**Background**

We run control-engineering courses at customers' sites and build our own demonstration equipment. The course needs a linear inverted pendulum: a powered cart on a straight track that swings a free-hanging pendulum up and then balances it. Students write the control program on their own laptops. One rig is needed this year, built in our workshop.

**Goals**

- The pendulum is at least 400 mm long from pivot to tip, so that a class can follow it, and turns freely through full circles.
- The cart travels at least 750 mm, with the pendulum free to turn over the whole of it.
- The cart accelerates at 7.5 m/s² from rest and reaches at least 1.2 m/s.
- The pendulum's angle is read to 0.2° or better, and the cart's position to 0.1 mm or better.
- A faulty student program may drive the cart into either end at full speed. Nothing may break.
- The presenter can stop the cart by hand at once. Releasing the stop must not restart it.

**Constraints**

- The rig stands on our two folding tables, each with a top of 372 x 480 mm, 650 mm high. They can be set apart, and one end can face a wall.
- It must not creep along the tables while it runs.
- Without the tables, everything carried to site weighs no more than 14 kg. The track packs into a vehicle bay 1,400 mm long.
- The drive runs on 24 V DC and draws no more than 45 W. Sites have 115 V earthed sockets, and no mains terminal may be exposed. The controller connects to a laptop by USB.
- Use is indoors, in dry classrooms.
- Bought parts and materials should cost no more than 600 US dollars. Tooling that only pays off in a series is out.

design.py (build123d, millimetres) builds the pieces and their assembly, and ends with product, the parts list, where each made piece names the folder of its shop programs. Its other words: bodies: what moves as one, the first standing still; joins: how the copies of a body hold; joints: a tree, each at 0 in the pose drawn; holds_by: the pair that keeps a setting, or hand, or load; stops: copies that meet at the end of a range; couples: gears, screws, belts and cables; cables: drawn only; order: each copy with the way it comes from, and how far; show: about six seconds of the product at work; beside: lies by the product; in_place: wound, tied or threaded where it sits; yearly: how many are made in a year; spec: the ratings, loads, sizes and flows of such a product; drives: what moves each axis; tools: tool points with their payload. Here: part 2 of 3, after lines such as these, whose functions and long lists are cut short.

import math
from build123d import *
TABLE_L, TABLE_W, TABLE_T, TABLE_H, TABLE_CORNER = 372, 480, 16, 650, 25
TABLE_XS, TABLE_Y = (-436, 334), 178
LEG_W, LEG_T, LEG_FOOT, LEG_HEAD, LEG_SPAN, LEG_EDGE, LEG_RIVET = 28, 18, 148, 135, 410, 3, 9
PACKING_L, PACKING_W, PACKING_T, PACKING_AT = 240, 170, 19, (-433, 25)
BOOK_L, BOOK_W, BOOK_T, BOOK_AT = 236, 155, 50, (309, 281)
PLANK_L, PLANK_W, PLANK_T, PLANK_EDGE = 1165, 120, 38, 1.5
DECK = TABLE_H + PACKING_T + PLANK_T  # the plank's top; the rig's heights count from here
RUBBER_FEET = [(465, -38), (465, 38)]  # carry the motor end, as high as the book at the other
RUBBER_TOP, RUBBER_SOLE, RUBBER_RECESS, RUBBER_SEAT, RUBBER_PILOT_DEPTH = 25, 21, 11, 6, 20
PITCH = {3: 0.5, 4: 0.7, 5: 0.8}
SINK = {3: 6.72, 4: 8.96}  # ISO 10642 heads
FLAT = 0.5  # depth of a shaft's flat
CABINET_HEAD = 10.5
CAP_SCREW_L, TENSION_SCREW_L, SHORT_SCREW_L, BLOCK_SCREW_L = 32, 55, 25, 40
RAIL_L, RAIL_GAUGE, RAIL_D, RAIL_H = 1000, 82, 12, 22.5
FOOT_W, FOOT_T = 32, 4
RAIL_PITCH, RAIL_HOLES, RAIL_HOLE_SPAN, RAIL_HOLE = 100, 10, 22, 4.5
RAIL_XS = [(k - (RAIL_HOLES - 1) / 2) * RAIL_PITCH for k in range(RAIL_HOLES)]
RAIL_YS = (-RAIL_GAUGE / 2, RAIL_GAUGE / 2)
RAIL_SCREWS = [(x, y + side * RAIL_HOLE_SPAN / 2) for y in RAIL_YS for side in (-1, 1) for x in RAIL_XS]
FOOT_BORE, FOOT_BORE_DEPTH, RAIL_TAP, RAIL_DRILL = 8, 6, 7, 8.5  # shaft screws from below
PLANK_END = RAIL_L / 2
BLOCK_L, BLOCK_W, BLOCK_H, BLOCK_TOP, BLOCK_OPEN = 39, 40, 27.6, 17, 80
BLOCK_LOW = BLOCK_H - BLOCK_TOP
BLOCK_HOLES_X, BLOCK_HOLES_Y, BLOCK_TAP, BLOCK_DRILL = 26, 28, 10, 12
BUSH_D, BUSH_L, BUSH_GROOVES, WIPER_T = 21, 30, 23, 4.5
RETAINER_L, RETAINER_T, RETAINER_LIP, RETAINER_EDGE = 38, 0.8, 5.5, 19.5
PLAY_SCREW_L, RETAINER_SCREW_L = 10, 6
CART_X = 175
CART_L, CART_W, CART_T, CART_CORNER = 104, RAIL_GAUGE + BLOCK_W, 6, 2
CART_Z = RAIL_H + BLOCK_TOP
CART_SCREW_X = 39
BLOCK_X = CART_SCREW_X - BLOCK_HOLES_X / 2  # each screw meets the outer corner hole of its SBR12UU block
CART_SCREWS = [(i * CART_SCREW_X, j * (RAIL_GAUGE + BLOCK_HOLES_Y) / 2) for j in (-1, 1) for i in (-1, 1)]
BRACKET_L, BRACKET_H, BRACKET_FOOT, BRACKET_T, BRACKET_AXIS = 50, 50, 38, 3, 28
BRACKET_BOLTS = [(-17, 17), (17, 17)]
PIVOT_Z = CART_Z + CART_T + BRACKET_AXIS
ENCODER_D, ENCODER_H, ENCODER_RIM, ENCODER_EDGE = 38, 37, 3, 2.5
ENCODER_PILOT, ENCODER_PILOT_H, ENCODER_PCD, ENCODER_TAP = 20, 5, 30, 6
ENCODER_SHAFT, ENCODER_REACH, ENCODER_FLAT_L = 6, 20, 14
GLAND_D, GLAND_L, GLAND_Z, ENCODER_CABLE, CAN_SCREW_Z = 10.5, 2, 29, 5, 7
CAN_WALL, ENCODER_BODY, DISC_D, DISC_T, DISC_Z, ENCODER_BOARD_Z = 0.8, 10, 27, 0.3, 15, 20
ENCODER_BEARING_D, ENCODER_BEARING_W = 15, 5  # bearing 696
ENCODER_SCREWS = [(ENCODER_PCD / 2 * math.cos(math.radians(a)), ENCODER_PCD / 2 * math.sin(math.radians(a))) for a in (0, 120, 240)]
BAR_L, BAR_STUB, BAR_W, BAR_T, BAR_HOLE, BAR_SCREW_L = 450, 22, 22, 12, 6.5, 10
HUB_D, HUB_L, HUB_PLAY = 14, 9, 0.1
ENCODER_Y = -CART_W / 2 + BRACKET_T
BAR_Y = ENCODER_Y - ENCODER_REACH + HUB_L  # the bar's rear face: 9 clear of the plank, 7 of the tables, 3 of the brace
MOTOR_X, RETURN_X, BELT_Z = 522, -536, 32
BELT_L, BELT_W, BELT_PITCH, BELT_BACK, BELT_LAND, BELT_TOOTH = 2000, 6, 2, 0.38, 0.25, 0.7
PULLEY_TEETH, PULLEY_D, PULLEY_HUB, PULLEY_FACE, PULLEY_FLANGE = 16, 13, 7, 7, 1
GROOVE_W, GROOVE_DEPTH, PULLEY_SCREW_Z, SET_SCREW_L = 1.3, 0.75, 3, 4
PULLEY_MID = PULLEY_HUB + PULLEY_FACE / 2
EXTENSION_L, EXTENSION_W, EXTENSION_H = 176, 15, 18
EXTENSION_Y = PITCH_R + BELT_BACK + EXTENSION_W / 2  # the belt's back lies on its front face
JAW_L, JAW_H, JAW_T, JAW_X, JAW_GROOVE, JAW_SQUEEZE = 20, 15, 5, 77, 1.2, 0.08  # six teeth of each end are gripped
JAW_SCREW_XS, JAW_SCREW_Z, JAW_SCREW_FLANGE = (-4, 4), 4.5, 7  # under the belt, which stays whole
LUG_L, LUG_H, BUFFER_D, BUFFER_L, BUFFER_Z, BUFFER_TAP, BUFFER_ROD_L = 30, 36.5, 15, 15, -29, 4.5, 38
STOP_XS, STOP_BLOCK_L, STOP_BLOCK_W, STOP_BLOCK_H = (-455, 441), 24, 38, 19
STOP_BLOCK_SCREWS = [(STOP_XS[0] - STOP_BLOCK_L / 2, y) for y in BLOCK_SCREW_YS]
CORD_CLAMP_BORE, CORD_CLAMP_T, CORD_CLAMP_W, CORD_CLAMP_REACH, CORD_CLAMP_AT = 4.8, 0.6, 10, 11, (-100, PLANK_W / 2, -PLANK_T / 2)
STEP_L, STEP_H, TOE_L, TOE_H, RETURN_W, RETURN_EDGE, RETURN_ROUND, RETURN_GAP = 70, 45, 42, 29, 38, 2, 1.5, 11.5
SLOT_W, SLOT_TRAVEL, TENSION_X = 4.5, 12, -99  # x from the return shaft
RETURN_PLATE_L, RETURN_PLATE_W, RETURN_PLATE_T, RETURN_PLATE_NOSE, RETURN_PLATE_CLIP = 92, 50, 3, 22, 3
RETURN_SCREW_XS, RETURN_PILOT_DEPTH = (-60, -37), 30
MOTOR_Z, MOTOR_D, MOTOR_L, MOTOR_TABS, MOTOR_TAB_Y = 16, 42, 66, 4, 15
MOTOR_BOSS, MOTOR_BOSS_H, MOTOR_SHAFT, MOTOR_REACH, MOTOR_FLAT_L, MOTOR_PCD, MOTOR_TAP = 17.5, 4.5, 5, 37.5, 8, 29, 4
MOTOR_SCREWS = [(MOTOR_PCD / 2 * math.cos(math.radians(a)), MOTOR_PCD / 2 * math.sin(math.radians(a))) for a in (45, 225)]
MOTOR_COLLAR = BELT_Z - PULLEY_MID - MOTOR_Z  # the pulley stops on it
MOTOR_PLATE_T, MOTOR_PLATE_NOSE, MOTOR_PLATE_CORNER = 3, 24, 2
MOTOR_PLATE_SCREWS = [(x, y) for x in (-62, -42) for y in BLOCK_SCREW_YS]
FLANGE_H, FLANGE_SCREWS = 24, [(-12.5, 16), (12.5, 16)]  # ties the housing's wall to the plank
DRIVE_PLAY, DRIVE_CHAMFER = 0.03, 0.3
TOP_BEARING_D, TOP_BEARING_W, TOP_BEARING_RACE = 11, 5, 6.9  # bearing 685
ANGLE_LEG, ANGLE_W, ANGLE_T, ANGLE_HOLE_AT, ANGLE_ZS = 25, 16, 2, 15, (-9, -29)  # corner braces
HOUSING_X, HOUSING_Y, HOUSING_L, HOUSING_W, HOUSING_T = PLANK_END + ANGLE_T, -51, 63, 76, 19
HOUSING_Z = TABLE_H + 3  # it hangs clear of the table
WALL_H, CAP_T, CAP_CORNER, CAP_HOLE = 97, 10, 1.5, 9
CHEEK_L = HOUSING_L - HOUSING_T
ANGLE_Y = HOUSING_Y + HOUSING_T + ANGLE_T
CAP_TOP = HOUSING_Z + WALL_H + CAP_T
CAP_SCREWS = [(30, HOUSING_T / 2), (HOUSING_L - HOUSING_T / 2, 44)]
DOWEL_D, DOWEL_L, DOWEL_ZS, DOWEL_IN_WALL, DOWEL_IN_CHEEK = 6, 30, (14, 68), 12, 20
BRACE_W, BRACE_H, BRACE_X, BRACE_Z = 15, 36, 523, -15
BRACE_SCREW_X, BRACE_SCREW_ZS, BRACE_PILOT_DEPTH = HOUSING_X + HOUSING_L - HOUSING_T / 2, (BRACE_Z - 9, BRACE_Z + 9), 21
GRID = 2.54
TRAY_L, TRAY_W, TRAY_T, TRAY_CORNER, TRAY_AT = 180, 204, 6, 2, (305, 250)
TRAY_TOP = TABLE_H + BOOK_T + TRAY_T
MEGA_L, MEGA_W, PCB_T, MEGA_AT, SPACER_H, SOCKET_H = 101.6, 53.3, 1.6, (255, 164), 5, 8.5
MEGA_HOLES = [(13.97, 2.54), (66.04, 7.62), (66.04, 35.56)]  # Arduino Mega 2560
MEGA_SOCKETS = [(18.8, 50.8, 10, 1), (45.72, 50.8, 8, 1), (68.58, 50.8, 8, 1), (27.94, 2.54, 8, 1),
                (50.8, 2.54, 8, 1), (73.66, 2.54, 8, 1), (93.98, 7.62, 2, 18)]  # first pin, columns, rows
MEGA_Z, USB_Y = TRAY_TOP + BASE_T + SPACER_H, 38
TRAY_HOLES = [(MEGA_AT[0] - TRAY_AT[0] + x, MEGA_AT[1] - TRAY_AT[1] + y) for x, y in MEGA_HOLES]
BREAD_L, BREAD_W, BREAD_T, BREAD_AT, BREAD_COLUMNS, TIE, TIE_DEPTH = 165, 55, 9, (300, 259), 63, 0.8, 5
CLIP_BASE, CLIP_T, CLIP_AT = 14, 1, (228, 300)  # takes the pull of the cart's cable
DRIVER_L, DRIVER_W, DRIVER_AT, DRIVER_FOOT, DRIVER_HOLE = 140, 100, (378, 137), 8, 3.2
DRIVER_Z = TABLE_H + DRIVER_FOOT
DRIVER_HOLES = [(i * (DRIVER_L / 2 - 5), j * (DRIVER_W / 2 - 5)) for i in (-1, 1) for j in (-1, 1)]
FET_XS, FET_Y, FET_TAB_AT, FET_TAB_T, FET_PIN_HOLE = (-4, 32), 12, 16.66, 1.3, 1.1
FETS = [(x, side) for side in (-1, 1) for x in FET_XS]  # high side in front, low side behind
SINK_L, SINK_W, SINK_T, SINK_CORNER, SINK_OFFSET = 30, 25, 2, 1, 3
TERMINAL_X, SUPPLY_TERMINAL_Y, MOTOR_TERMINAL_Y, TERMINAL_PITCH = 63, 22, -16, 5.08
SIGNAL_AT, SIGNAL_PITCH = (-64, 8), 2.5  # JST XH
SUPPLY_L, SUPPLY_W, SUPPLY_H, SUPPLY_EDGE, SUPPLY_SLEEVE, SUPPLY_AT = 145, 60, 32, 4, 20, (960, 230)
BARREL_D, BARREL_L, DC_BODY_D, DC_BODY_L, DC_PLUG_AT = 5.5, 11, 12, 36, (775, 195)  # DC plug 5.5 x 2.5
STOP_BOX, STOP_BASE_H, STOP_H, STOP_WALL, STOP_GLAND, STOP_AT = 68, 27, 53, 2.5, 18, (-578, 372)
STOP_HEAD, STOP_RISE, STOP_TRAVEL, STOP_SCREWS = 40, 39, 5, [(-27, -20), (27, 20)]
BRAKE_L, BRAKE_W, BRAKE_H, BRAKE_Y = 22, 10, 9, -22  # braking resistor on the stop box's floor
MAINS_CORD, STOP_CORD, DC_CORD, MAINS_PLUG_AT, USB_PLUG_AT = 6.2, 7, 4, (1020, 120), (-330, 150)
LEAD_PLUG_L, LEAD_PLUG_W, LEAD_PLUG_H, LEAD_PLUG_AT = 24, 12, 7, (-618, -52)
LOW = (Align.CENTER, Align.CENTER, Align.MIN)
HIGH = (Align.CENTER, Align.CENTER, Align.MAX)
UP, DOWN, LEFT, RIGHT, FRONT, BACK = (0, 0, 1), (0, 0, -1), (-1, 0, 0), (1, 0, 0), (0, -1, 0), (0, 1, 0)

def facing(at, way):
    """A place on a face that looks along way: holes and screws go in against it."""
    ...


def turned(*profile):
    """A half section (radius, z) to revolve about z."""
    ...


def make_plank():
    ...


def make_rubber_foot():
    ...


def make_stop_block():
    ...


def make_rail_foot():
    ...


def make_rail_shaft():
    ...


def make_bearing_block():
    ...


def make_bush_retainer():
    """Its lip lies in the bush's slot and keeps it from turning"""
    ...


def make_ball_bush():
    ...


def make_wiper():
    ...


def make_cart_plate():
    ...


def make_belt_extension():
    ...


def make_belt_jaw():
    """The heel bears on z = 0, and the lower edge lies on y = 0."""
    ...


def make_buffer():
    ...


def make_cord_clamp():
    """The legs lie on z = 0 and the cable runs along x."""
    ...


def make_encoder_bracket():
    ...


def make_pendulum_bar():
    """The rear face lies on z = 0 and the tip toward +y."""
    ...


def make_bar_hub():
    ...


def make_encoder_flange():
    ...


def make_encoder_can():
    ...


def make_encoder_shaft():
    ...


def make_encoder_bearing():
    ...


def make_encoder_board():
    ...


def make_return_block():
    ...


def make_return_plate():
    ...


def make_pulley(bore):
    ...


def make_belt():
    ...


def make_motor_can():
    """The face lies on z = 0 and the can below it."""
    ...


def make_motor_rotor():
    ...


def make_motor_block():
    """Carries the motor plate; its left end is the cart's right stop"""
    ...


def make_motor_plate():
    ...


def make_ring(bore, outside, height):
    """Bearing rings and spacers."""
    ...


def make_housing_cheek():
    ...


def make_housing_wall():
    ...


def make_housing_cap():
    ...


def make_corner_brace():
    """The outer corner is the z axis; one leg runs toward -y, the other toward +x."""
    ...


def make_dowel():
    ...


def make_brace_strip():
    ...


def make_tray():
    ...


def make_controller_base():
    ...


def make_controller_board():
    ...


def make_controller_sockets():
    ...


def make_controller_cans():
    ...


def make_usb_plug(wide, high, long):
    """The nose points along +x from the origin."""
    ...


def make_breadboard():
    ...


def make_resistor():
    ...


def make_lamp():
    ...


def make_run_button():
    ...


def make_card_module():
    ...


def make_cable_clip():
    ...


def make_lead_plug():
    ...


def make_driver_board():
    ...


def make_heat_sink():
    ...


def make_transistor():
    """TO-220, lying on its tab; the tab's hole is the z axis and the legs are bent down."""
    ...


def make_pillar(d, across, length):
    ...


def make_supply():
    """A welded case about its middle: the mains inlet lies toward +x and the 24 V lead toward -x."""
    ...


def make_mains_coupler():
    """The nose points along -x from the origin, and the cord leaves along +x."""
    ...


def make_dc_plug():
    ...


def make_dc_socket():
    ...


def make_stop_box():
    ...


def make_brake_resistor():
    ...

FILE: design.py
def make_stop_lid():
    with BuildPart() as lid:
        with BuildSketch(Plane.XY.offset(STOP_BASE_H)):
            RectangleRounded(STOP_BOX, STOP_BOX, 5)
        extrude(amount=STOP_H - STOP_BASE_H)
        fillet(lid.edges().group_by(Axis.Z)[-1], 2)
        with Locations((0, 0, STOP_H)):
            Cylinder(14.75, 11, align=LOW)  # collar
            with GridLocations(STOP_BOX - 13, STOP_BOX - 13, 2, 2):
                Hole(3, 1.5)  # lid screws
        with Locations((0, 0, STOP_H - STOP_TRAVEL)):
            Cylinder(9.1, STOP_RISE, align=LOW, mode=Mode.SUBTRACT)
            Cylinder(10.6, STOP_TRAVEL + 2, align=LOW, mode=Mode.SUBTRACT)
    return lid.part


def make_stop_head():
    with BuildPart() as head:
        with Locations((0, 0, STOP_RISE)):
            Cylinder(STOP_HEAD / 2, 19, align=HIGH)
        fillet(head.edges().sort_by(Axis.Z)[-1], 9)
        Cylinder(9, STOP_RISE - 19, align=LOW)
        Cylinder(10.5, 2, align=LOW)
    return head.part


def make_mains_plug():
    """NEMA 5-15P; the cord leaves at the origin and the blades point along +x."""
    with BuildPart() as plug:
        with Locations(facing((0, 0, 0), RIGHT)):
            Cone(4, 5.5, 20, align=LOW)
        for x, size in ((20, 13), (41, 26)):
            with BuildSketch(Plane.YZ.offset(x)):
                RectangleRounded(size, size, 0.3 * size)
        loft()
        extrude(plug.faces().sort_by(Axis.X)[-1], 5)
        with Locations((54, -6.35, 5), (54, 6.35, 5)):
            Box(19, 1.5, 6.35)
        with Locations(facing((46, 0, -6.9), RIGHT)):
            Cylinder(2.4, 20.6, align=LOW)
    return plug.part


# ---------------------------------------------------------------- stand

def make_table():
    under = TABLE_H - TABLE_T
    lean = (LEG_FOOT + LEG_HEAD) / under
    low, high = LEG_W / 2, under + TABLE_T / 4 - LEG_W / 2  # centres of a leg's round ends
    with BuildPart() as table:
        with BuildSketch(Plane.XY.offset(under)):
            RectangleRounded(TABLE_L, TABLE_W, TABLE_CORNER)
        extrude(amount=TABLE_T)
        fillet(table.edges().filter_by(Plane.XY), 4)
        for way, span in ((1, LEG_SPAN), (-1, LEG_SPAN - 2 * LEG_T)):  # outer and inner pair of legs
            with BuildSketch(Plane.XZ.offset(-span / 2), Plane.XZ.offset(span / 2 - LEG_T)):
                SlotCenterPoint(*[(way * (z * lean - LEG_FOOT), z) for z in ((low + high) / 2, low)], LEG_W)
            legs = extrude(amount=LEG_T, mode=Mode.PRIVATE)
            add([leg.fillet(LEG_EDGE, leg.edges().filter_by(Plane.XZ)) for leg in legs.solids()])
        with Locations(Location((LEG_FOOT - 90 * lean, 0, 90), (0, -math.degrees(math.atan(lean)), 0))):
            Box(LEG_T, LEG_SPAN - 3 * LEG_T, LEG_W)  # stretcher
        with Locations(facing((LEG_HEAD - 20 * lean, 0, under - 20), BACK)):
            Cylinder(8, LEG_SPAN - LEG_T)  # the rod that the top rests on
        with Locations(*[facing((0, side * LEG_SPAN / 2, LEG_FOOT / lean), (0, side, 0)) for side in (-1, 1)]):
            Cone(LEG_RIVET / 2, LEG_RIVET / 4, 1.5, align=LOW)  # heads of the legs' pivots
    return table.part


def make_book(length, width, thickness):
    with BuildPart() as book:
        Box(length, width, thickness, align=LOW)
        fillet(book.edges().filter_by(Axis.X).group_by(Axis.Y)[-1], 3)  # spine
    return book.part


# ---------------------------------------------------------------- fasteners

def shank(d, length):
    return [(0, -length), (0.38 * d, -length), (d / 2, 0.12 * d - length)]


def pointed(d, length, point):
    return [(0, -length), (0.05 * d, -length), (d / 2, point * d - length)]


def hexagon(z, across):
    with BuildSketch(Plane.XY.offset(z)) as socket:
        RegularPolygon(across / 2, 6, major_radius=False)
    return socket.sketch


def cross(z, d):
    with BuildSketch(Plane.XY.offset(z)) as recess:
        Rectangle(d, d / 4)
        Rectangle(d / 4, d)
    return recess.sketch


def make_cap_screw(d, length, head, key):
    with BuildPart() as screw:
        revolve(turned(*shank(d, length), (d / 2, 0), (head / 2, 0), (head / 2, d), (0, d)))
        chamfer(screw.edges().filter_by(GeomType.CIRCLE).sort_by(Axis.Z)[-1], d / 10)
        extrude(hexagon(d, key), -0.55 * d, mode=Mode.SUBTRACT)
    return screw.part


def make_button_screw(d, length, key):
    head, high = 1.9 * d, 0.55 * d
    with BuildPart() as screw:
        with BuildSketch(Plane.XZ):
            with BuildLine():
                Polyline((0.2 * head, high), (0, high), *shank(d, length), (d / 2, 0), (head / 2, 0), (head / 2, 0.15 * high))
                RadiusArc((0.2 * head, high), (head / 2, 0.15 * high), d)
            make_face()
        revolve()
        extrude(hexagon(high, key), -0.6 * high, mode=Mode.SUBTRACT)
    return screw.part


def make_flange_screw(length):
    rim = JAW_SCREW_FLANGE / 2
    with BuildPart() as screw:
        revolve(turned(*shank(3, length), (1.5, 0), (rim, 0), (rim, 0.7), (2.6, 0.7), (1.4, 1.7), (0, 1.7)))
        extrude(hexagon(1.7, 2), -1, mode=Mode.SUBTRACT)
    return screw.part


def make_rod(d, length):
    with BuildPart() as rod:
        revolve(turned(*shank(d, length), (d / 2, 0), (0, 0)))
    return rod.part


def make_sunk_screw(d, length, key):
    with BuildPart() as screw:
        revolve(turned(*shank(d, length), (d / 2, (d - SINK[d]) / 2), (SINK[d] / 2, 0), (0, 0)))
        extrude(hexagon(0, key), -0.44 * d, mode=Mode.SUBTRACT)
    return screw.part


def make_pan_screw(d, length, tapping=False):
    head, high = 1.88 * d, 0.81 * d
    with BuildPart() as screw:
        revolve(turned(*(pointed(d, length, 0.8) if tapping else shank(d, length)), (d / 2, 0), (head / 2, 0), (head / 2, high), (0, high)))
        fillet(screw.edges().filter_by(GeomType.CIRCLE).sort_by(Axis.Z)[-1], high / 2)
        extrude(cross(high, d), -high / 2, mode=Mode.SUBTRACT)
    return screw.part


def make_wood_screw(d, length):
    with BuildPart() as screw:
        revolve(turned(*pointed(d, length, 1.2), (d / 2, -d / 2), (d, 0), (0, 0)))
        extrude(cross(0, d), -0.45 * d, mode=Mode.SUBTRACT)
    return screw.part


def make_cabinet_screw(length):
    with BuildPart() as screw:
        revolve(turned(*pointed(4, length, 1.2), (2, 0), (CABINET_HEAD / 2, 0), (CABINET_HEAD / 2, 0.6), (3.4, 1.1), (2.6, 2), (0, 2)))
        extrude(hexagon(2, 3), -1.8, mode=Mode.SUBTRACT)
    return screw.part


def make_set_screw(d, length):
    with BuildPart() as screw:
        revolve(turned(*shank(d, length), (d / 2, 0), (0, 0)))
        extrude(hexagon(0, d / 2), -0.39 * length, mode=Mode.SUBTRACT)
    return screw.part


def make_nut(d, across, collar=0):
    with BuildPart() as nut:
        extrude(hexagon(0, across), 0.8 * d)
        revolve(turned((d / 2, 0), (across / 2, 0), (across / 2 + d / 2, 0.4 * d), (across / 2, 0.8 * d), (d / 2, 0.8 * d)), mode=Mode.INTERSECT)
        if collar:  # holds the nylon insert
            revolve(turned((d / 2, 0.8 * d), (0.47 * across, 0.8 * d), (0.4 * across, 0.8 * d + collar), (d / 2, 0.8 * d + collar)))
    return nut.part


# ---------------------------------------------------------------- places

ON_DECK = Pos(0, 0, DECK)
ON_CART = ON_DECK * Pos(CART_X, 0, CART_Z)
ON_BRACKET = ON_CART * Pos(0, -CART_W / 2, CART_T)
ON_RETURN = ON_DECK * Pos(RETURN_X, 0, 0)
ON_MOTOR = ON_DECK * Pos(MOTOR_X, 0, MOTOR_Z)
ON_SHAFT = ON_MOTOR * Rot(0, 0, 90)  # the flat and its set screw face the housing's open back
ON_EXTENSION = ON_CART * Pos(0, EXTENSION_Y, 0)
ON_HOUSING = Pos(HOUSING_X, HOUSING_Y, HOUSING_Z)
ON_BAR = Pos(CART_X, BAR_Y, DECK + PIVOT_Z) * Rot(-90, 0, 0)
ON_MEGA = Pos(*MEGA_AT, MEGA_Z)
ON_DRIVER = Pos(*DRIVER_AT, DRIVER_Z)
ON_SUPPLY = Pos(*SUPPLY_AT, SUPPLY_H / 2)
ON_DC_PLUG = facing((*DC_PLUG_AT, DC_BODY_D / 2), RIGHT)
ON_STOP = Pos(*STOP_AT, TABLE_H)
CART_HEADS = [ON_CART * Pos(x, y, CART_T + 2 * CORD_CLAMP_T * (x < 0 < y)) for x, y in CART_SCREWS]  # the rear left one holds a P-clip
CORD_CLAMPS = [CART_HEADS[2] * Rot(0, 180, 0), ON_DECK * Pos(CORD_CLAMP_AT) * Rot(-90, 0, 0)]
FEET = [ON_DECK * facing((x, y, -PLANK_T), DOWN) for x, y in RUBBER_FEET]
BLOCKS = [ON_DECK * Pos(CART_X + i * BLOCK_X, y, RAIL_H) * Rot(0, 0, 180 * (y > 0)) for y in RAIL_YS for i in (-1, 1)]
ENCODERS = [ON_RETURN * Pos(0, 0, STEP_H + RETURN_PLATE_T) * Rot(0, 0, 180), Pos(CART_X, ENCODER_Y, DECK + PIVOT_Z) * Rot(-90, 0, 0)]
DRIVE_PULLEY = ON_SHAFT * Pos(0, 0, MOTOR_COLLAR)
RETURN_PULLEY = ON_RETURN * Pos(0, 0, BELT_Z + PULLEY_MID) * Rot(0, 180, 0)
JAWS = [ON_EXTENSION * Pos(i * JAW_X, -EXTENSION_W / 2, -EXTENSION_H) * Rot(90, 180, 0) for i in (-1, 1)]
ANGLES = [ON_DECK * Pos(PLANK_END, ANGLE_Y, z) for z in ANGLE_ZS]
SINKS = [ON_DRIVER * Pos(x, side * (FET_Y + FET_TAB_AT), PCB_T) * Rot(0, 0, 180 * (side < 0)) for x, side in FETS]
SET_SCREWS = [pulley * place for pulley, d in ((DRIVE_PULLEY, MOTOR_SHAFT), (RETURN_PULLEY, ENCODER_SHAFT))
              for place in (facing((d / 2 - FLAT + SET_SCREW_L, 0, PULLEY_SCREW_Z), RIGHT), facing((0, (d - DRIVE_PLAY) / 2 + SET_SCREW_L, PULLEY_SCREW_Z), BACK))]

# Breadboard: rows 0 to 4 of a column are one strip; the rails are rows 7 (5 V) and 8 (ground)
PLUS_ROW, GROUND_ROW = 7, 8
POSITION_COLUMNS, ANGLE_COLUMNS, LAMP_COLUMN, BUTTON_COLUMN, CARD_COLUMN = (4, 6), (38, 40), 22, 29, 54


def tie(column, row):
    return (BREAD_AT[0] + (column - (BREAD_COLUMNS - 1) / 2) * GRID, BREAD_AT[1] + (row + 1.5) * GRID, TRAY_TOP + BREAD_T)


if __name__ == "__main__":
    table, rail_foot, rail_shaft, breadboard = make_table(), make_rail_foot(), make_rail_shaft(), make_breadboard()
    block, retainer, bush, wiper = make_bearing_block(), make_bush_retainer(), make_ball_bush(), make_wiper()
    flange, can, shaft, bearing, board = make_encoder_flange(), make_encoder_can(), make_encoder_shaft(), make_encoder_bearing(), make_encoder_board()
    corner_brace, dowel, belt_jaw, resistor = make_corner_brace(), make_dowel(), make_belt_jaw(), make_resistor()
    heat_sink, transistor, standoff = make_heat_sink(), make_transistor(), make_pillar(3, 5.5, DRIVER_FOOT)
    spacer, buffer, rubber_foot, cord_clamp = make_ring(3.2, 6, SPACER_H), make_buffer(), make_rubber_foot(), make_cord_clamp()
    shaft_screw, cart_screw, retainer_screw = make_cap_screw(4, 16, 7, 3), make_button_screw(5, 14, 3), make_button_screw(5, RETAINER_SCREW_L, 3)
    rail_screw, cheek_screw = make_pan_screw(3.5, 19, True), make_pan_screw(3.5, 16, True)
    belt_screw, controller_screw = make_flange_screw(EXTENSION_W + JAW_T), make_sunk_screw(3, 20, 2)
    short_screw, sink_screw, motor_screw = make_pan_screw(3, 6), make_pan_screw(3, 8), make_button_screw(4, 8, 2.5)
    face_screw, bracket_bolt = make_sunk_screw(3, 8, 2), make_sunk_screw(4, 16, 2.5)
    end_screw, block_screw = make_wood_screw(4, 35), make_wood_screw(4, BLOCK_SCREW_L)
    cabinet_screw, foot_screw = make_cabinet_screw(CAP_SCREW_L), make_cabinet_screw(SHORT_SCREW_L)
    set_screw, play_screw, nut_m3, nut_m4 = make_set_screw(3, SET_SCREW_L), make_set_screw(4, PLAY_SCREW_L), make_nut(3, 5.5), make_nut(4, 7, 1.8)

    assembly = Compound(children=[
        ON_DECK * make_plank(),  # Plank-1
        *[place * rubber_foot for place in FEET],  # Rubber foot
        *[place * Pos(0, 0, RUBBER_SEAT) * foot_screw for place in FEET],  # Foot screw
        ON_DECK * make_stop_block(),  # Stop block-1
        *[ON_DECK * Pos(x, y, STOP_BLOCK_H) * block_screw for x, y in STOP_BLOCK_SCREWS],  # Block screw
        *[ON_DECK * Pos(0, y, 0) * rail_foot for y in RAIL_YS],  # Rail foot
        *[ON_DECK * Pos(0, y, RAIL_H) * rail_shaft for y in RAIL_YS],  # Rail shaft
        *[ON_DECK * facing((x, y, FOOT_BORE_DEPTH), DOWN) * shaft_screw for y in RAIL_YS for x in RAIL_XS],  # Shaft screw
        *[ON_DECK * Pos(x, y, FOOT_T) * rail_screw for x, y in RAIL_SCREWS],  # Rail screw
        *[place * block for place in BLOCKS],  # Bearing block
        *[place * bush for place in BLOCKS],  # Ball bush
        *[place * Rot(0, 0, turn) * Pos((BUSH_L + WIPER_T) / 2, 0, 0) * wiper for place in BLOCKS for turn in (0, 180)],  # Wiper
        *[place * Pos(0, 0, -BLOCK_LOW) * retainer for place in BLOCKS],  # Bush retainer
        *[place * facing((i * BLOCK_HOLES_X / 2, BLOCK_HOLES_Y / 2, -BLOCK_LOW - RETAINER_T), DOWN) * retainer_screw for place in BLOCKS for i in (-1, 1)],  # Retainer screw
        *[place * facing((0, -BUSH_D / 2 - PLAY_SCREW_L, 0), FRONT) * play_screw for place in BLOCKS],  # Play screw
        ON_CART * make_cart_plate(),  # Cart plate-1
        *[place * cart_screw for place in CART_HEADS],  # Cart screw
        *[place * cord_clamp for place in CORD_CLAMPS],  # Cord clamp
        CORD_CLAMPS[1] * Pos(0, 0, 2 * CORD_CLAMP_T) * foot_screw,  # Cord screw-1
        ON_EXTENSION * make_belt_extension(),  # Belt extension-1
        ON_EXTENSION * Pos(0, 0, CART_T) * foot_screw,  # Extension screw-1
        *[place * belt_jaw for place in JAWS],  # Belt jaw
        *[place * Pos(x, JAW_SCREW_Z, EXTENSION_W) * belt_screw for place in JAWS for x in JAW_SCREW_XS],  # Belt screw
        ON_EXTENSION * facing((BUFFER_ROD_L / 2, 0, BUFFER_Z), RIGHT) * make_rod(4, BUFFER_ROD_L),  # Buffer rod-1
        *[ON_EXTENSION * facing((i * LUG_L / 2, 0, BUFFER_Z), (i, 0, 0)) * buffer for i in (-1, 1)],  # Buffer
        ON_BRACKET * make_encoder_bracket(),  # Encoder bracket-1
        *[ON_BRACKET * facing((x, y, -CART_T), DOWN) * bracket_bolt for x, y in BRACKET_BOLTS],  # Bracket bolt
        *[ON_BRACKET * Pos(x, y, BRACKET_T) * nut_m4 for x, y in BRACKET_BOLTS],  # Bracket nut
        *[place * flange for place in ENCODERS],  # Encoder flange
        *[place * can for place in ENCODERS],  # Encoder can
        *[place * shaft for place in ENCODERS],  # Encoder shaft
        *[place * board for place in ENCODERS],  # Encoder board
        *[place * Pos(0, 0, z) * bearing for place in ENCODERS for z in (-ENCODER_PILOT_H, ENCODER_BODY - ENCODER_BEARING_W)],  # Encoder bearing
        *[place * facing((x, y, -t), DOWN) * face_screw for place, t in zip(ENCODERS, (RETURN_PLATE_T, BRACKET_T)) for x, y in ENCODER_SCREWS],  # Face screw
        ON_BAR * make_pendulum_bar(),  # Pendulum bar-1
        ON_BAR * make_bar_hub(),  # Bar hub-1
        ON_BAR * facing((ENCODER_SHAFT / 2 - FLAT + BAR_SCREW_L, 0, -HUB_L / 2), RIGHT) * make_pan_screw(3, BAR_SCREW_L),  # Bar screw-1
        ON_RETURN * make_return_block(),  # Return block-1
        ON_RETURN * Pos(0, 0, STEP_H) * make_return_plate(),  # Return plate-1
        *[ON_RETURN * Pos(x, 0, STEP_H + RETURN_PLATE_T) * cabinet_screw for x in RETURN_SCREW_XS],  # Cabinet screw
        ON_RETURN * Pos(TENSION_X, 0, TOE_H) * make_cabinet_screw(TENSION_SCREW_L),  # Tension screw-1
        RETURN_PULLEY * make_pulley(ENCODER_SHAFT),  # Return pulley-1
        DRIVE_PULLEY * make_pulley(MOTOR_SHAFT),  # Drive pulley-1
        *[place * set_screw for place in SET_SCREWS],  # Set screw
        ON_DECK * Pos(0, 0, BELT_Z - BELT_W / 2) * make_belt(),  # Belt-1
        ON_MOTOR * make_motor_block(),  # Motor block-1
        ON_MOTOR * make_motor_plate(),  # Motor plate-1
        *[ON_MOTOR * Pos(x, y, MOTOR_PLATE_T) * block_screw for x, y in MOTOR_PLATE_SCREWS],  # Plate screw
        *[ON_MOTOR * facing((MOTOR_PLATE_NOSE - MOTOR_PLATE_T, y, z), LEFT) * cheek_screw for y, z in FLANGE_SCREWS],  # Wall screw
        ON_MOTOR * make_motor_can(),  # Motor-1
        ON_SHAFT * make_motor_rotor(),  # Motor rotor-1
        *[ON_MOTOR * Pos(x, y, MOTOR_PLATE_T) * motor_screw for x, y in MOTOR_SCREWS],  # Motor screw
        Pos(MOTOR_X, 0, CAP_TOP - TOP_BEARING_W) * make_ring(MOTOR_SHAFT, TOP_BEARING_RACE, TOP_BEARING_W),  # Top bearing inner-1
        Pos(MOTOR_X, 0, CAP_TOP - TOP_BEARING_W) * make_ring(TOP_BEARING_RACE + 0.1, TOP_BEARING_D, TOP_BEARING_W),  # Top bearing outer-1
        ON_HOUSING * make_housing_cheek(),  # Housing cheek-1
        ON_HOUSING * Pos(CHEEK_L, 0, 0) * make_housing_wall(),  # Housing wall-1
        ON_HOUSING * Pos(0, 0, WALL_H) * make_housing_cap(),  # Housing cap-1
        *[ON_HOUSING * Pos(x, y, WALL_H + CAP_T) * cabinet_screw for x, y in CAP_SCREWS],  # Cabinet screw
        *[ON_HOUSING * facing((CHEEK_L + (DOWEL_IN_WALL - DOWEL_IN_CHEEK) / 2, HOUSING_T / 2, z), RIGHT) * dowel for z in DOWEL_ZS],  # Dowel
        *[place * corner_brace for place in ANGLES],  # Corner brace
        *[place * facing((ANGLE_T, -ANGLE_HOLE_AT, 0), RIGHT) * end_screw for place in ANGLES],  # End screw
        *[place * facing((ANGLE_HOLE_AT, 0, 0), BACK) * cheek_screw for place in ANGLES],  # Cheek screw
        Pos(BRACE_X, HOUSING_Y - BRACE_W / 2, DECK + BRACE_Z) * make_brace_strip(),  # Brace strip-1
        *[ON_DECK * facing((BRACE_SCREW_X, HOUSING_Y - BRACE_W, z), FRONT) * end_screw for z in BRACE_SCREW_ZS],  # Brace screw
        Pos(*TRAY_AT, TRAY_TOP) * make_tray(),  # Tray-1
        Pos(*MEGA_AT, TRAY_TOP) * make_controller_base(),  # Controller base-1
        *[ON_MEGA * Pos(x, y, -SPACER_H) * spacer for x, y in MEGA_HOLES],  # Spacer
        ON_MEGA * make_controller_board(),  # Controller board-1
        ON_MEGA * Pos(0, 0, PCB_T) * make_controller_sockets(),  # Controller sockets-1
        ON_MEGA * Pos(0, 0, PCB_T) * make_controller_cans(),  # Controller cans-1
        *[Pos(*TRAY_AT, TRAY_TOP) * facing((x, y, -TRAY_T), DOWN) * controller_screw for x, y in TRAY_HOLES],  # Controller screw
        *[ON_MEGA * Pos(x, y, PCB_T) * nut_m3 for x, y in MEGA_HOLES],  # Controller nut
        ON_MEGA * Pos(-6, USB_Y, PCB_T + 5.5) * make_usb_plug(8, 7, 8),  # USB B plug-1
        Pos(*USB_PLUG_AT, TABLE_H + 4.25) * Rot(0, 0, 180) * make_usb_plug(12, 4.5, 12),  # USB A plug-1
        *[Pos(BREAD_AT[0], BREAD_AT[1] + k * BREAD_W, TRAY_TOP + BREAD_T) * breadboard for k in (0, 1)],  # Breadboard
        *[Pos(tie(column, 5.5)) * resistor for column in (*POSITION_COLUMNS, *ANGLE_COLUMNS, LAMP_COLUMN)],  # Resistor
        Pos(tie(LAMP_COLUMN + 0.5, 2)) * make_lamp(),  # Lamp-1
        Pos(tie(BUTTON_COLUMN, 2)) * make_run_button(),  # Run button-1
        Pos(tie(CARD_COLUMN + 2.5, 4)) * make_card_module(),  # Card module-1
        Pos(*CLIP_AT, TRAY_TOP + BREAD_T) * make_cable_clip(),  # Cable clip-1
        Pos(*LEAD_PLUG_AT, DECK) * make_lead_plug(),  # Lead plug-1
        ON_DRIVER * make_driver_board(),  # Driver board-1
        *[place * heat_sink for place in SINKS],  # Heat sink
        *[place * Pos(0, 0, SINK_T) * transistor for place in SINKS[:2]],  # High transistor
        *[place * Pos(0, 0, SINK_T) * transistor for place in SINKS[2:]],  # Low transistor
        *[place * Pos(0, 0, SINK_T + FET_TAB_T) * sink_screw for place in SINKS],  # Sink screw
        *[place * facing((0, 0, -PCB_T), DOWN) * nut_m3 for place in SINKS],  # Sink nut
        *[ON_DRIVER * Pos(x, y, -DRIVER_FOOT) * standoff for x, y in DRIVER_HOLES],  # Standoff
        *[ON_DRIVER * Pos(x, y, PCB_T) * short_screw for x, y in DRIVER_HOLES],  # Standoff screw
        ON_SUPPLY * make_supply(),  # Supply-1
        ON_SUPPLY * Pos(SUPPLY_L / 2, 0, 0) * make_mains_coupler(),  # Mains coupler-1
        Pos(*MAINS_PLUG_AT, 13) * Rot(0, 0, 180) * make_mains_plug(),  # Mains plug-1
        ON_DC_PLUG * make_dc_plug(),  # DC plug-1
        ON_DC_PLUG * make_dc_socket(),  # DC socket-1
        ON_STOP * make_stop_box(),  # Stop box-1
        *[ON_STOP * Pos(x, y, STOP_WALL) * cheek_screw for x, y in STOP_SCREWS],  # Box screw
        ON_STOP * Pos(0, BRAKE_Y, STOP_WALL) * make_brake_resistor(),  # Brake resistor-1
        ON_STOP * make_stop_lid(),  # Stop lid-1
        ON_STOP * Pos(0, 0, STOP_H) * make_stop_head(),  # Stop head-1
        *[Pos(x, TABLE_Y, 0) * Rot(0, 0, 180 * (x < 0)) * table for x in TABLE_XS],  # Folding table
        Pos(*PACKING_AT, TABLE_H) * make_book(PACKING_L, PACKING_W, PACKING_T),  # Packing book-1
        Pos(*BOOK_AT, TABLE_H) * make_book(BOOK_L, BOOK_W, BOOK_T),  # Tray book-1
    ])


# ---------------------------------------------------------------- product

def copies(name, last, first=1):
    return [f"{name}-{k}" for k in range(first, last + 1)]


def made(folder, material, finish):
    return {"folder": folder, "material": material, "finish": finish}


def bought(name, material, finish, grams, **more):
    return {"bought": name, "material": material, "finish": finish, "grams": grams, **more}


def tapped(d, start, end):
    return {"male": False, "d": d, "pitch": PITCH[d], "from": start, "to": end}


def threaded(d, length):
    return {**tapped(d, [0, 0, 0], [0, 0, -length]), "male": True}


def cabinet(length):
    thread = {"male": True, "d": 4, "pitch": -1.8, "from": [0, 0, 0], "to": [0, 0, -length]}
    return bought(f"washer-head wood screw 4 x {length}, yellow zinc", "steel", "brass", round(0.7 + 0.075 * length, 1), threads=[thread])


def pulley(bore):
    threads = [tapped(3, [i * bore / 2, j * bore / 2, PULLEY_SCREW_Z], [i * PULLEY_D / 2, j * PULLEY_D / 2, PULLEY_SCREW_Z]) for i, j in ((1, 0), (0, 1))]
    return bought(f"timing pulley GT2, 16 teeth, 6 mm belt, bore {bore}", "aluminium 6061", "aluminium", 3.3, threads=threads)


def put(names, way=None, travel=40):
    return {"put": [names] if isinstance(names, str) else names, **({"from": way, "travel": travel} if way else {})}


def encoder_parts(k):
    return [f"Encoder {part}-{k}" for part in ("flange", "can", "board")] + copies("Encoder bearing", 2 * k, 2 * k - 1)


def block_parts(k):
    return [*[f"{part}-{k}" for part in ("Bearing block", "Ball bush", "Bush retainer", "Play screw")],
            *copies("Wiper", 2 * k, 2 * k - 1), *copies("Retainer screw", 2 * k, 2 * k - 1)]


def rail_parts(k):
    return [f"Rail foot-{k}", f"Rail shaft-{k}", *copies("Shaft screw", k * RAIL_HOLES, (k - 1) * RAIL_HOLES + 1)]


def cable(d, colour, *through):
    return {"d": d, "finish": f"{colour} plastic", "through": [list(point) if isinstance(point[0], str) else ["frame", *point] for point in through]}


def jumper(colour, start, end, rise=25):
    """A wire that arches from one upright socket to another."""
    a, b = Vector(start), Vector(end)
    crown = ((a.X + b.X) / 2, (a.Y + b.Y) / 2, max(a.Z, b.Z) + rise)
    return cable(JUMPER, colour, (start, UP), (crown, tuple(Vector(b.X - a.X, b.Y - a.Y).normalized())), (end, DOWN))


def pin(socket, column, row=0):
    x, y = MEGA_SOCKETS[socket][:2]
    return (MEGA_AT[0] + x + column * GRID, MEGA_AT[1] + y + row * GRID, MEGA_Z + PCB_T + SOCKET_H)


def signal(k):
    return (DRIVER_AT[0] + SIGNAL_AT[0], DRIVER_AT[1] + SIGNAL_AT[1] - k * SIGNAL_PITCH, DRIVER_Z + PCB_T + 2)


def terminal(y, side):
    return (DRIVER_AT[0] + TERMINAL_X, DRIVER_AT[1] + y + side * TERMINAL_PITCH / 2, DRIVER_Z + PCB_T + 3)


def gripped(k, x):
    """A point of the cable in a P-clip, x from its middle."""
    return tuple((CORD_CLAMPS[k] * Pos(0, CORD_CLAMP_REACH, CORD_CLAMP_BORE / 2 + CORD_CLAMP_T)).position + (x, 0, 0))


ENCODER = "incremental rotary encoder 38 mm, 600 pulses, 6 mm shaft, 5 to 24 V, IP54"
MOTOR = "brushed DC motor 775, 24 V 1.2 A, 3000 rpm, 0.08 N m, two ball bearings, long 5 mm shaft with flat"
RAIL = "supported round rail SBR12, 1000 long"
BLOCK = "open linear bearing block for SBR12 rail, 40 x 39, with gap seals"
MEGA = "Arduino Mega 2560 controller board, 5 V"
STOP = "emergency stop station 68 x 68, 40 mm head, 1 NC and 1 NO, 24 V 10 A"
JUMPER, POWER_LEAD = 1.4, 2.4  # 0.2 and 1 mm2
TRAVEL = [x - side * (LUG_L / 2 + BUFFER_L) - CART_X for x, side in zip(STOP_XS, (-1, 1))]
LATE_SCREWS = [f"Rail screw-{k}" for k, (x, y) in enumerate(RAIL_SCREWS, 1) if y > 0 and abs(x - CART_X) > CART_L / 2]

CLIP_Z = TRAY_TOP + BREAD_T + 1.5 * CLIP_T + ENCODER_CABLE / 2
ANGLE_SPLIT = (BREAD_AT[0] + 18, BREAD_AT[1] + 24, TRAY_TOP + 30)  # the angle encoder's cable fans out here
STOP_SPLIT = (DRIVER_AT[0] + 100, DRIVER_AT[1] - 10, TABLE_H + STOP_CORD / 2)  # the stop button's cord is stripped from here

product = {
    "name": "Linear cart inverted pendulum rig",
    "yearly": 1,
    "pieces": {
        "Plank": made("plank", "oak", "oak"),
        "Stop block": made("stop_block", "oak", "oak"),
        "Cart plate": made("cart_plate", "plywood", "maple"),
        "Belt extension": made("belt_extension", "walnut", "walnut"),
        "Belt jaw": made("belt_jaw", "brass C360", "brass"),
        "Encoder bracket": made("encoder_bracket", "aluminium 6063-T6", "aluminium"),
        "Pendulum bar": made("pendulum_bar", "walnut", "walnut"),
        "Bar hub": made("bar_hub", "brass C360", "brass"),
        "Return block": made("return_block", "maple", "maple"),
        "Return plate": made("return_plate", "aluminium 5052-H32", "aluminium"),
        "Motor plate": made("motor_plate", "mild steel S235", "black paint"),
        "Motor block": made("motor_block", "oak", "oak"),
        "Housing cheek": made("housing_cheek", "maple", "maple"),
        "Housing wall": made("housing_wall", "maple", "maple"),
        "Housing cap": made("housing_cap", "maple", "maple"),
        "Brace strip": made("brace_strip", "pine", "pine"),
        "Tray": made("tray", "plywood", "maple"),
        "Controller base": made("controller_base", "acrylic", "clear"),
        "Driver board": made("driver_board", "FR4", "white plastic"),
        "Heat sink": made("heat_sink", "aluminium 5052-H32", "aluminium"),
        "Rail foot": bought(RAIL, "aluminium 6063", "aluminium", 700),
        "Rail shaft": bought(RAIL, "hardened shaft steel", "ground steel", 880),
        "Shaft screw": bought(RAIL, "steel", "blackened steel", 2.6),
        "Bearing block": bought(BLOCK, "aluminium 6061", "aluminium", 72, threads=[
            *[tapped(5, [x, y, BLOCK_TOP], [x, y, BLOCK_TOP - BLOCK_TAP])
              for x in (-BLOCK_HOLES_X / 2, BLOCK_HOLES_X / 2) for y in (-BLOCK_HOLES_Y / 2, BLOCK_HOLES_Y / 2)],
            *[tapped(5, [x, BLOCK_HOLES_Y / 2, -BLOCK_LOW], [x, BLOCK_HOLES_Y / 2, BLOCK_TAP - BLOCK_LOW]) for x in (-BLOCK_HOLES_X / 2, BLOCK_HOLES_X / 2)],
            tapped(4, [0, -BLOCK_W / 2, 0], [0, -BUSH_D / 2, 0])]),
        "Ball bush": bought(BLOCK, "bearing steel", "ground steel", 25.6),
        "Wiper": bought(BLOCK, "rubber NBR", "black rubber", 1),
        "Bush retainer": bought(BLOCK, "stainless steel", "stainless steel", 3.8),
        "Retainer screw": bought(BLOCK, "steel", "blackened steel", 1.8, threads=[threaded(5, RETAINER_SCREW_L)]),
        "Play screw": bought(BLOCK, "steel", "zinc steel", 0.9, threads=[threaded(4, PLAY_SCREW_L)]),
        "Rubber foot": bought("rubber foot 25 x 19 with steel washer", "rubber", "black rubber", 9),
        "Buffer": bought("rubber stop buffer 15 x 15, 57 N/mm, steel base tapped M4", "rubber NR", "black rubber", 4.7, threads=[tapped(4, [0, 0, 0], [0, 0, BUFFER_TAP])]),
        "Encoder flange": bought(ENCODER, "aluminium", "aluminium", 30, threads=[tapped(3, [x, y, 0], [x, y, ENCODER_TAP]) for x, y in ENCODER_SCREWS]),
        "Encoder can": bought(ENCODER, "steel", "black paint", 36),
        "Encoder shaft": bought(ENCODER, "stainless steel", "stainless steel", 10),
        "Encoder board": bought(ENCODER, "FR4", "green plastic", 5),
        "Encoder bearing": bought(ENCODER, "bearing steel", "steel", 4),
        "Return pulley": pulley(ENCODER_SHAFT),
        "Drive pulley": pulley(MOTOR_SHAFT),
        "Belt": bought(f"timing belt GT2, 6 wide, glass cords, open, {BELT_L} long", "rubber", "black rubber", 15, flexible=True),
        "Motor": bought(MOTOR, "steel", "zinc steel", 210, threads=[tapped(4, [x, y, 0], [x, y, -MOTOR_TAP]) for x, y in MOTOR_SCREWS]),
        "Motor rotor": bought(MOTOR, "steel", "steel", 145),
        "Top bearing inner": {"bought": "BEARING 685"},
        "Top bearing outer": {"bought": "BEARING 685"},
        "Corner brace": bought("corner brace 25 x 25 x 16 x 2", "steel", "zinc steel", 11),
        "Dowel": bought("wood dowel 6 x 30, beech, fluted", "beech", "beech", 0.56),
        "Brake resistor": bought("wirewound resistor 10 ohm, 5 W, 22 x 10 x 9", "ceramic", "white plastic", 5),
        "Controller board": bought(MEGA, "FR4", "#14566b plastic", 18),
        "Controller sockets": bought(MEGA, "PBT", "black plastic", 13),
        "Controller cans": bought(MEGA, "steel", "zinc steel", 6),
        "Spacer": bought("round spacer M3 x 5, bore 3.2, outside 6, nylon", "pa6", "natural white nylon", 0.12),
        "Cable clip": bought("self-adhesive locking cable clip for 5 mm, nylon", "PA6", "black plastic", 0.4),
        "USB B plug": bought("USB-B plug on its lead, 5 V 0.5 A", "PVC", "black plastic", 8),
        "USB A plug": bought("USB-A plug on its lead, 5 V 0.5 A", "PVC", "black plastic", 8),
        "Breadboard": bought("solderless breadboard, 830 points, self-adhesive", "ABS", "white plastic", 75),
        "Resistor": bought("resistor 1k, 0.25 W", "ceramic", "#c9a877 paint", 0.2),
        "Lamp": bought("red indicator diode 5 mm, 2 V 20 mA", "epoxy", "red plastic", 0.3),
        "Run button": bought("tact switch 6 x 6, two legs, 12 V 50 mA", "PA6", "black plastic", 0.3),
        "Card module": bought("microSD card module, SPI, 5 V", "FR4", "#2a56a8 plastic", 5),
        "Lead plug": bought("keyed inline plug and socket JST SM, 4 poles, 3 A", "PA6", "black plastic", 2),
        "High transistor": bought("MOSFET IRF4905, TO-220, 55 V 74 A", "epoxy", "black plastic", 2),
        "Low transistor": bought("MOSFET IRLZ44N, TO-220, 55 V 47 A", "epoxy", "black plastic", 2),
        "Standoff": bought("brass pillar M3 x 8, tapped through", "brass", "brass", 1.4, threads=[tapped(3, [0, 0, 0], [0, 0, DRIVER_FOOT])]),
        "Supply": bought("sealed desktop power supply 24 V 90 W, 3.75 A, 145 x 60 x 32, fused, earthed C14 inlet", "PC V0", "black plastic", 450),
        "Mains coupler": bought("moulded C13 coupler on the mains cord, 250 V 10 A", "PVC", "black plastic", 30),
        "DC plug": bought("DC plug 5.5 x 2.5 on the supply's lead, 24 V 5 A", "PVC", "black plastic", 6),
        "DC socket": bought("inline DC socket 5.5 x 2.5 with red and black leads, 24 V 5 A", "PVC", "black plastic", 6),
        "Cord clamp": bought("cable clamp, P-clip 3/16 inch, vinyl-coated steel, M5", "steel", "zinc steel", 1.8),
        "Stop box": bought(STOP, "ABS", "grey plastic", 50),
        "Stop lid": bought(STOP, "ABS", "yellow plastic", 64),
        "Stop head": bought(STOP, "PA6", "red plastic", 14),
        "Mains plug": bought("moulded mains plug 5-15P with earth, 125 V 10 A", "PVC", "black plastic", 27),
        "Folding table": bought("folding tray table 480 x 372 x 650", "beech", "#c98f3f paint", 3000),
        "Packing book": bought("paperback book 240 x 170 x 19", "card", "#a9aca0 paint", 600),
        "Tray book": bought("paperback book 236 x 155 x 50", "card", "#d9d9dc paint", 1400),
        "Cabinet screw": cabinet(CAP_SCREW_L),
        "Tension screw": cabinet(TENSION_SCREW_L),
        "Extension screw": cabinet(SHORT_SCREW_L),
        "Foot screw": cabinet(SHORT_SCREW_L),
        "Cord screw": cabinet(SHORT_SCREW_L),
        "Belt screw": bought("flanged button screw M3 x 20, yellow zinc", "steel", "brass", 1.3, threads=[threaded(3, EXTENSION_W + JAW_T)]),
        "Buffer rod": {"bought": f"ROD M4x{BUFFER_ROD_L}"},
        "Block screw": {"bought": f"WOOD 4x{BLOCK_SCREW_L}"},
        "Wall screw": {"bought": "TAPPING 3.5x16"},
        "Rail screw": {"bought": "TAPPING 3.5x19"},
        "Cart screw": {"bought": "ISO7380 M5x14", "finish": "blackened steel"},
        "Bracket bolt": {"bought": "ISO10642 M4x16", "finish": "zinc steel"},
        "Bracket nut": {"bought": "ISO10511 M4"},
        "Face screw": {"bought": "ISO10642 M3x8"},
        "Bar screw": {"bought": "ISO7045 M3x10"},
        "Set screw": {"bought": "ISO4026 M3x4"},
        "Plate screw": {"bought": f"WOOD 4x{BLOCK_SCREW_L}", "finish": "blackened steel"},
        "Motor screw": {"bought": "ISO7380 M4x8"},
        "End screw": {"bought": "WOOD 4x35"},
        "Brace screw": {"bought": "WOOD 4x35"},
        "Cheek screw": {"bought": "TAPPING 3.5x16"},
        "Controller screw": {"bought": "ISO10642 M3x20"},
        "Controller nut": {"bought": "ISO4032 M3"},
        "Box screw": {"bought": "TAPPING 3.5x16"},
        "Sink screw": {"bought": "ISO7045 M3x8"},
        "Sink nut": {"bought": "ISO4032 M3"},
        "Standoff screw": {"bought": "ISO7045 M3x6"},
    },
    "bodies": {
        "frame": ["Plank-1"],
        "cart": ["Cart plate-1", *[name for k in range(1, 5) for name in block_parts(k)], *copies("Cart screw", 4), "Cord clamp-1",
                 "Belt extension-1", "Extension screw-1", *copies("Belt jaw", 2), *copies("Belt screw", 4), "Buffer rod-1", *copies("Buffer", 2),
                 "Encoder bracket-1", *copies("Bracket bolt", 2), *copies("Bracket nut", 2), *encoder_parts(2), *copies("Face screw", 6, 4)],
        "pendulum": ["Pendulum bar-1", "Bar hub-1", "Bar screw-1", "Encoder shaft-2"],
        "motor shaft": ["Motor rotor-1", "Drive pulley-1", "Top bearing inner-1", *copies("Set screw", 2)],
        "return shaft": ["Encoder shaft-1", "Return pulley-1", *copies("Set screw", 4, 3)],
        "stop head": ["Stop head-1"],
    },
    "joins": [
        *[[f"Wiper-{k}", f"Bearing block-{(k + 1) // 2}", "press"] for k in range(1, 9)],  # as sold
        ["Bar hub-1", "Pendulum bar-1", "glue"],
        ["Top bearing inner-1", "Motor rotor-1", "glue"],  # a slip fit with retaining compound, so the cap puts no thrust on the motor
        ["Top bearing outer-1", "Housing cap-1", "glue"],
        *[[name, wood, "glue"] for name in copies("Dowel", 2) for wood in ("Housing cheek-1", "Housing wall-1")],
        ["Housing cheek-1", "Housing wall-1", "glue"],
        ["Brake resistor-1", "Stop box-1", "glue"],
        *[[name, "Controller board-1", "solder"] for name in ("Controller sockets-1", "Controller cans-1")],
        *[[name, "Tray-1", "glue"] for name in copies("Breadboard", 2)],
        ["Cable clip-1", "Breadboard-2", "glue"],
        *[[name, "Breadboard-1", "press"] for name in (*copies("Resistor", 5), "Lamp-1", "Run button-1", "Card module-1")],  # spring contacts
        *[[plug, socket, "press"] for plug, socket in (("USB B plug-1", "Controller cans-1"), ("Mains coupler-1", "Supply-1"),
                                                       ("DC plug-1", "DC socket-1"))],  # held by the contacts' springs
        *[[name, "Driver board-1", "solder"] for name in (*copies("High transistor", 2), *copies("Low transistor", 2))],
        # The plank is a bridge: its left end lies on the book, its rubber feet stand on the other table.
        ["Plank-1", "Packing book-1", "rests"],
        ["Packing book-1", "Folding table-1", "rests"],
        *[[name, "Folding table-2", "rests"] for name in copies("Rubber foot", 2)],
        ["Tray book-1", "Folding table-2", "rests"],
        ["Tray-1", "Tray book-1", "rests"],
        *[[name, "Folding table-2", "rests"] for name in copies("Standoff", 4)],
        ["Lead plug-1", "Plank-1", "rests"],
        ["USB A plug-1", "Folding table-1", "rests"],
    ],
    "joints": [
        {"name": "cart", "type": "slide", "on": "frame", "moves": "cart", "at": [CART_X, RAIL_YS[0], DECK + RAIL_H], "axis": RIGHT, "range": TRAVEL},
        # The bar clears plank, tables and brace over the whole travel.
        {"name": "pendulum", "type": "hinge", "on": "cart", "moves": "pendulum", "at": [CART_X, ENCODER_Y, DECK + PIVOT_Z], "axis": BACK},
        {"name": "motor shaft", "type": "hinge", "on": "frame", "moves": "motor shaft", "at": [MOTOR_X, 0, DECK + MOTOR_Z], "axis": UP},
        {"name": "return shaft", "type": "hinge", "on": "frame", "moves": "return shaft", "at": [RETURN_X, 0, DECK + STEP_H], "axis": UP},
        {"name": "stop button", "type": "slide", "on": "frame", "moves": "stop head", "at": [*STOP_AT, TABLE_H + STOP_H], "axis": DOWN, "range": [0, STOP_TRAVEL],
         "holds_by": ["Stop box-1", "Stop head-1"]},
    ],
    "stops": [{"joint": "cart", "at": TRAVEL[0], "between": ["Buffer-1", "Stop block-1"]},
              {"joint": "cart", "at": TRAVEL[1], "between": ["Buffer-2", "Motor block-1"]}],
    # The toothed belt ties the motor's pulley to the cart, 32 mm a turn, and turns the return pulley.
    "couples": [{"follows": "motor shaft", "drive": "cart", "ratio": -360 / (PULLEY_TEETH * BELT_PITCH), "between": ["Drive pulley-1", "Belt jaw-2"], "belt": "Belt-1"},
                {"follows": "return shaft", "drive": "motor shaft", "ratio": 1, "between": ["Return pulley-1", "Drive pulley-1"], "belt": "Belt-1"}],
    # Motor: 0.074 N m/A, 7.5 ohm, 0.1 A idle; its figures are estimates
    # On a pitch radius of 5.09 it gives 15.7 N at its steady 1.2 A, 25 N at the driver's limit of 1.8 A, and 1.5 m/s at 24 V.
    # Swinging up takes 13 N: 0.8 kg of cart and bar and the rotor's 0.55 kg at 7.5 m/s2, and 3 N of drag.
    "drives": [{"joint": "cart", "by": ["Motor-1", "Motor rotor-1"], "rated": 15.7, "peak": 25, "speed": 1500, "brake": False}],
    "tools": [{"on": "Pendulum bar-1", "at": [CART_X, BAR_Y - BAR_T / 2, DECK + PIVOT_Z - BAR_L], "payload_kg": 0}],
    # Mains, 115 V 1 A: a moulded, earthed cord set into the sealed supply.
    # 24 V 3.75 A: DC plug and socket, red and black leads of 1 mm2, driver J1, a slow 2.5 A fuse for the wiring, J4, the stop button's cord and contact, the bridge.
    # Motor: driver J2 by the red and black pair. A shunt in that line limits it to 1.8 A, and cuts it off after 3 s over 1.2 A.
    # A cut-off or the stop button drops the driver's latch. Only a new press of the run button, which pulls ARM to ground, sets it;
    # a button that is held down doesn't, and the controller has no wire to the button or to ARM.
    # The stop button's second contact closes when pressed and puts 10 ohms across the motor, by two more cores of its cord and J4.
    # Driver J3: PWM (D9), direction (D8), ground, ARM (run button), READY (D4) and the motor's current (A0), each signal through a resistor.
    # The cart finds its zero by creeping onto the left stop until that current rises.
    # 5 V 0.5 A from the computer's USB: controller, breadboard rails, both encoders (60 mA each), lamp and card module.
    # Position encoder: its cable, the inline plug, four thin leads, 1k pull-ups, D2 and D3.
    # Angle encoder: its cable in a free loop of 580 between two P-clips, the clip on the breadboard, 1k pull-ups, D18 and D19.
    # Lamp on D7, card module on D50 to D53. There is no holding brake and no fan.
    "cables": [
        cable(ENCODER_CABLE, "black",
              ((RETURN_X - ENCODER_D / 2, 0, DECK + STEP_H + RETURN_PLATE_T + GLAND_Z), LEFT),
              ((RETURN_X - 43, -22, DECK + 63), (-0.3, -0.65, -0.7)),
              ((RETURN_X - 47, -47, DECK + 22), (-0.05, -0.3, -1)),
              ((LEAD_PLUG_AT[0] + LEAD_PLUG_L / 2, LEAD_PLUG_AT[1], DECK + LEAD_PLUG_H / 2), LEFT)),
        *[cable(JUMPER, colour,
                ((LEAD_PLUG_AT[0] - LEAD_PLUG_L / 2, LEAD_PLUG_AT[1] + (k - 1.5) * 2, DECK + LEAD_PLUG_H / 2), LEFT),
                ((RETURN_X - 99, -40 + 1.5 * k, DECK + 40), (0.4, 0.3, 0.9)),
                ((RETURN_X - 48, 8 + 1.5 * k, DECK + 55), (0.6, 0.8, 0)),
                ((RETURN_X + 4, 72 + 1.5 * k, DECK + 40), (1, 0.45, -0.25)),
                ((-100, 155 + 1.5 * k, DECK - 32), (1, 0.25, 0)),
                ((190, 255 + 1.5 * k, TRAY_TOP + 20), (0.85, 0.4, 0.35)),
                (end, DOWN))
          for k, (colour, end) in enumerate((("white", tie(POSITION_COLUMNS[1], 2)), ("white", tie(POSITION_COLUMNS[0], 2)),
                                             ("red", tie(2, PLUS_ROW)), ("black", tie(2, GROUND_ROW))))],
        cable(ENCODER_CABLE, "black",
              ("cart", (CART_X + ENCODER_D / 2, ENCODER_Y + GLAND_Z, DECK + PIVOT_Z), RIGHT),
              ("cart", (CART_X + 62, 20, DECK + 52), (0.35, 0.85, -0.4)),
              ("cart", (CART_X + 62, 58, DECK + 40), (-0.5, 0.85, -0.1)),
              ("cart", gripped(0, 60), LEFT),
              *[("cart", gripped(0, side * CORD_CLAMP_W), LEFT) for side in (1, -1)],
              ("cart", (CART_X - CART_SCREW_X - 45, 68, DECK - 10), (-0.2, 0, -1)),
              ((15, 72, DECK - 235), LEFT),
              ((CORD_CLAMP_AT[0] + 45, 66, DECK - 70), (-0.15, 0, 1)),
              *[(gripped(1, side * CORD_CLAMP_W), LEFT) for side in (1, -1)],
              ((CORD_CLAMP_AT[0] - 45, 75, DECK - 90), DOWN),
              ((-30, 170, DECK - 300), (0.5, 0.85, 0)),
              ((125, 275, DECK - 30), (0.5, 0.35, 0.8)),
              *[((CLIP_AT[0] + side * CLIP_BASE / 2, CLIP_AT[1], CLIP_Z), RIGHT) for side in (-1, 1)],
              ((ANGLE_SPLIT[0] - 20, ANGLE_SPLIT[1] + 6, ANGLE_SPLIT[2] + 17), (1, -0.25, 0)),
              (ANGLE_SPLIT, DOWN)),
        *[cable(JUMPER, colour, (ANGLE_SPLIT, DOWN), (end, DOWN))
          for colour, end in (("white", tie(ANGLE_COLUMNS[0], 2)), ("yellow", tie(ANGLE_COLUMNS[1], 2)), ("red", tie(36, PLUS_ROW)), ("black", tie(36, GROUND_ROW)))],
        jumper("red", pin(3, 4), tie(14, PLUS_ROW)),
        jumper("black", pin(3, 5), tie(16, GROUND_ROW)),
        *[jumper("white", tie(column, 0), pin(1, 4 + k), 30 + 3 * k) for k, column in enumerate(POSITION_COLUMNS)],
        *[jumper("yellow", tie(column, 0), pin(2, 4 + k), 20) for k, column in enumerate(ANGLE_COLUMNS)],
        jumper("green", tie(LAMP_COLUMN + 1, 0), pin(1, 0), 15),
        jumper("black", tie(BUTTON_COLUMN + 1, 4), tie(33, GROUND_ROW), 7),
        *[jumper(colour, tie(CARD_COLUMN + k, 2), pin(6, column, row), 24 + 2 * k)
          for k, (colour, column, row) in enumerate((("white", 1, 1), ("yellow", 0, 1), ("yellow", 1, 2), ("green", 0, 2), ("red", 1, 17), ("black", 1, 0)))],  # CS, SCK, MOSI, MISO, 5 V, ground
        *[cable(JUMPER, colour, (start, UP), (((start[0] + signal(k)[0]) / 2, (start[1] + signal(k)[1]) / 2, TRAY_TOP + 45 + 2 * k), FRONT), (signal(k), DOWN))
          for k, colour, start in ((0, "white", pin(0, 8)), (1, "white", pin(0, 9)), (2, "black", pin(0, 3)),
                                   (4, "white", pin(1, 3)), (5, "white", pin(4, 0)))],
        cable(JUMPER, "blue", (tie(BUTTON_COLUMN - 1, 0), UP), ((signal(3)[0], signal(3)[1] + 39, TRAY_TOP + 51), FRONT), (signal(3), DOWN)),  # run button to ARM
        cable(4, "black",
              ((MEGA_AT[0] - 40, MEGA_AT[1] + USB_Y, MEGA_Z + PCB_T + 5.5), LEFT),
              ((125, 170, DECK - 50), (-0.5, -0.3, -0.8)),
              ((140, 125, 330), DOWN),
              ((85, 100, 250), LEFT),
              ((-95, 100, 435), (-0.65, 0, 0.75)),
              ((USB_PLUG_AT[0] + 90, USB_PLUG_AT[1], TABLE_H + 4), (-1, 0, 0.2)),
              ((USB_PLUG_AT[0] + 34, USB_PLUG_AT[1], TABLE_H + 4.25), LEFT)),
        *[cable(POWER_LEAD, colour,
                (terminal(MOTOR_TERMINAL_Y, -side), RIGHT),
                ((MOTOR_X + 15 - 3 * side, 45, TABLE_H + 4), FRONT),
                ((MOTOR_X + 15 - 3 * side, side * MOTOR_TAB_Y + 12, TABLE_H + 4), FRONT),
                ((MOTOR_X + 2.4, side * MOTOR_TAB_Y, DECK + MOTOR_Z - MOTOR_L - MOTOR_TABS / 2), LEFT))
          for colour, side in (("red", 1), ("black", -1))],
        *[cable(POWER_LEAD, colour,
                (terminal(SUPPLY_TERMINAL_Y, side), RIGHT),
                ((500, 165 + 2 * side, TABLE_H + 75), (1, 0.15, 0)),
                ((558, 172 + 2 * side, TABLE_H - 10), (0.2, 0, -1)),
                ((680, 190 + 2 * side, 90), (0.3, 0, -1)),
                ((DC_PLUG_AT[0] - DC_BODY_L, DC_PLUG_AT[1] + side * POWER_LEAD / 2, DC_BODY_D / 2), RIGHT))
          for colour, side in (("red", -1), ("black", 1))],
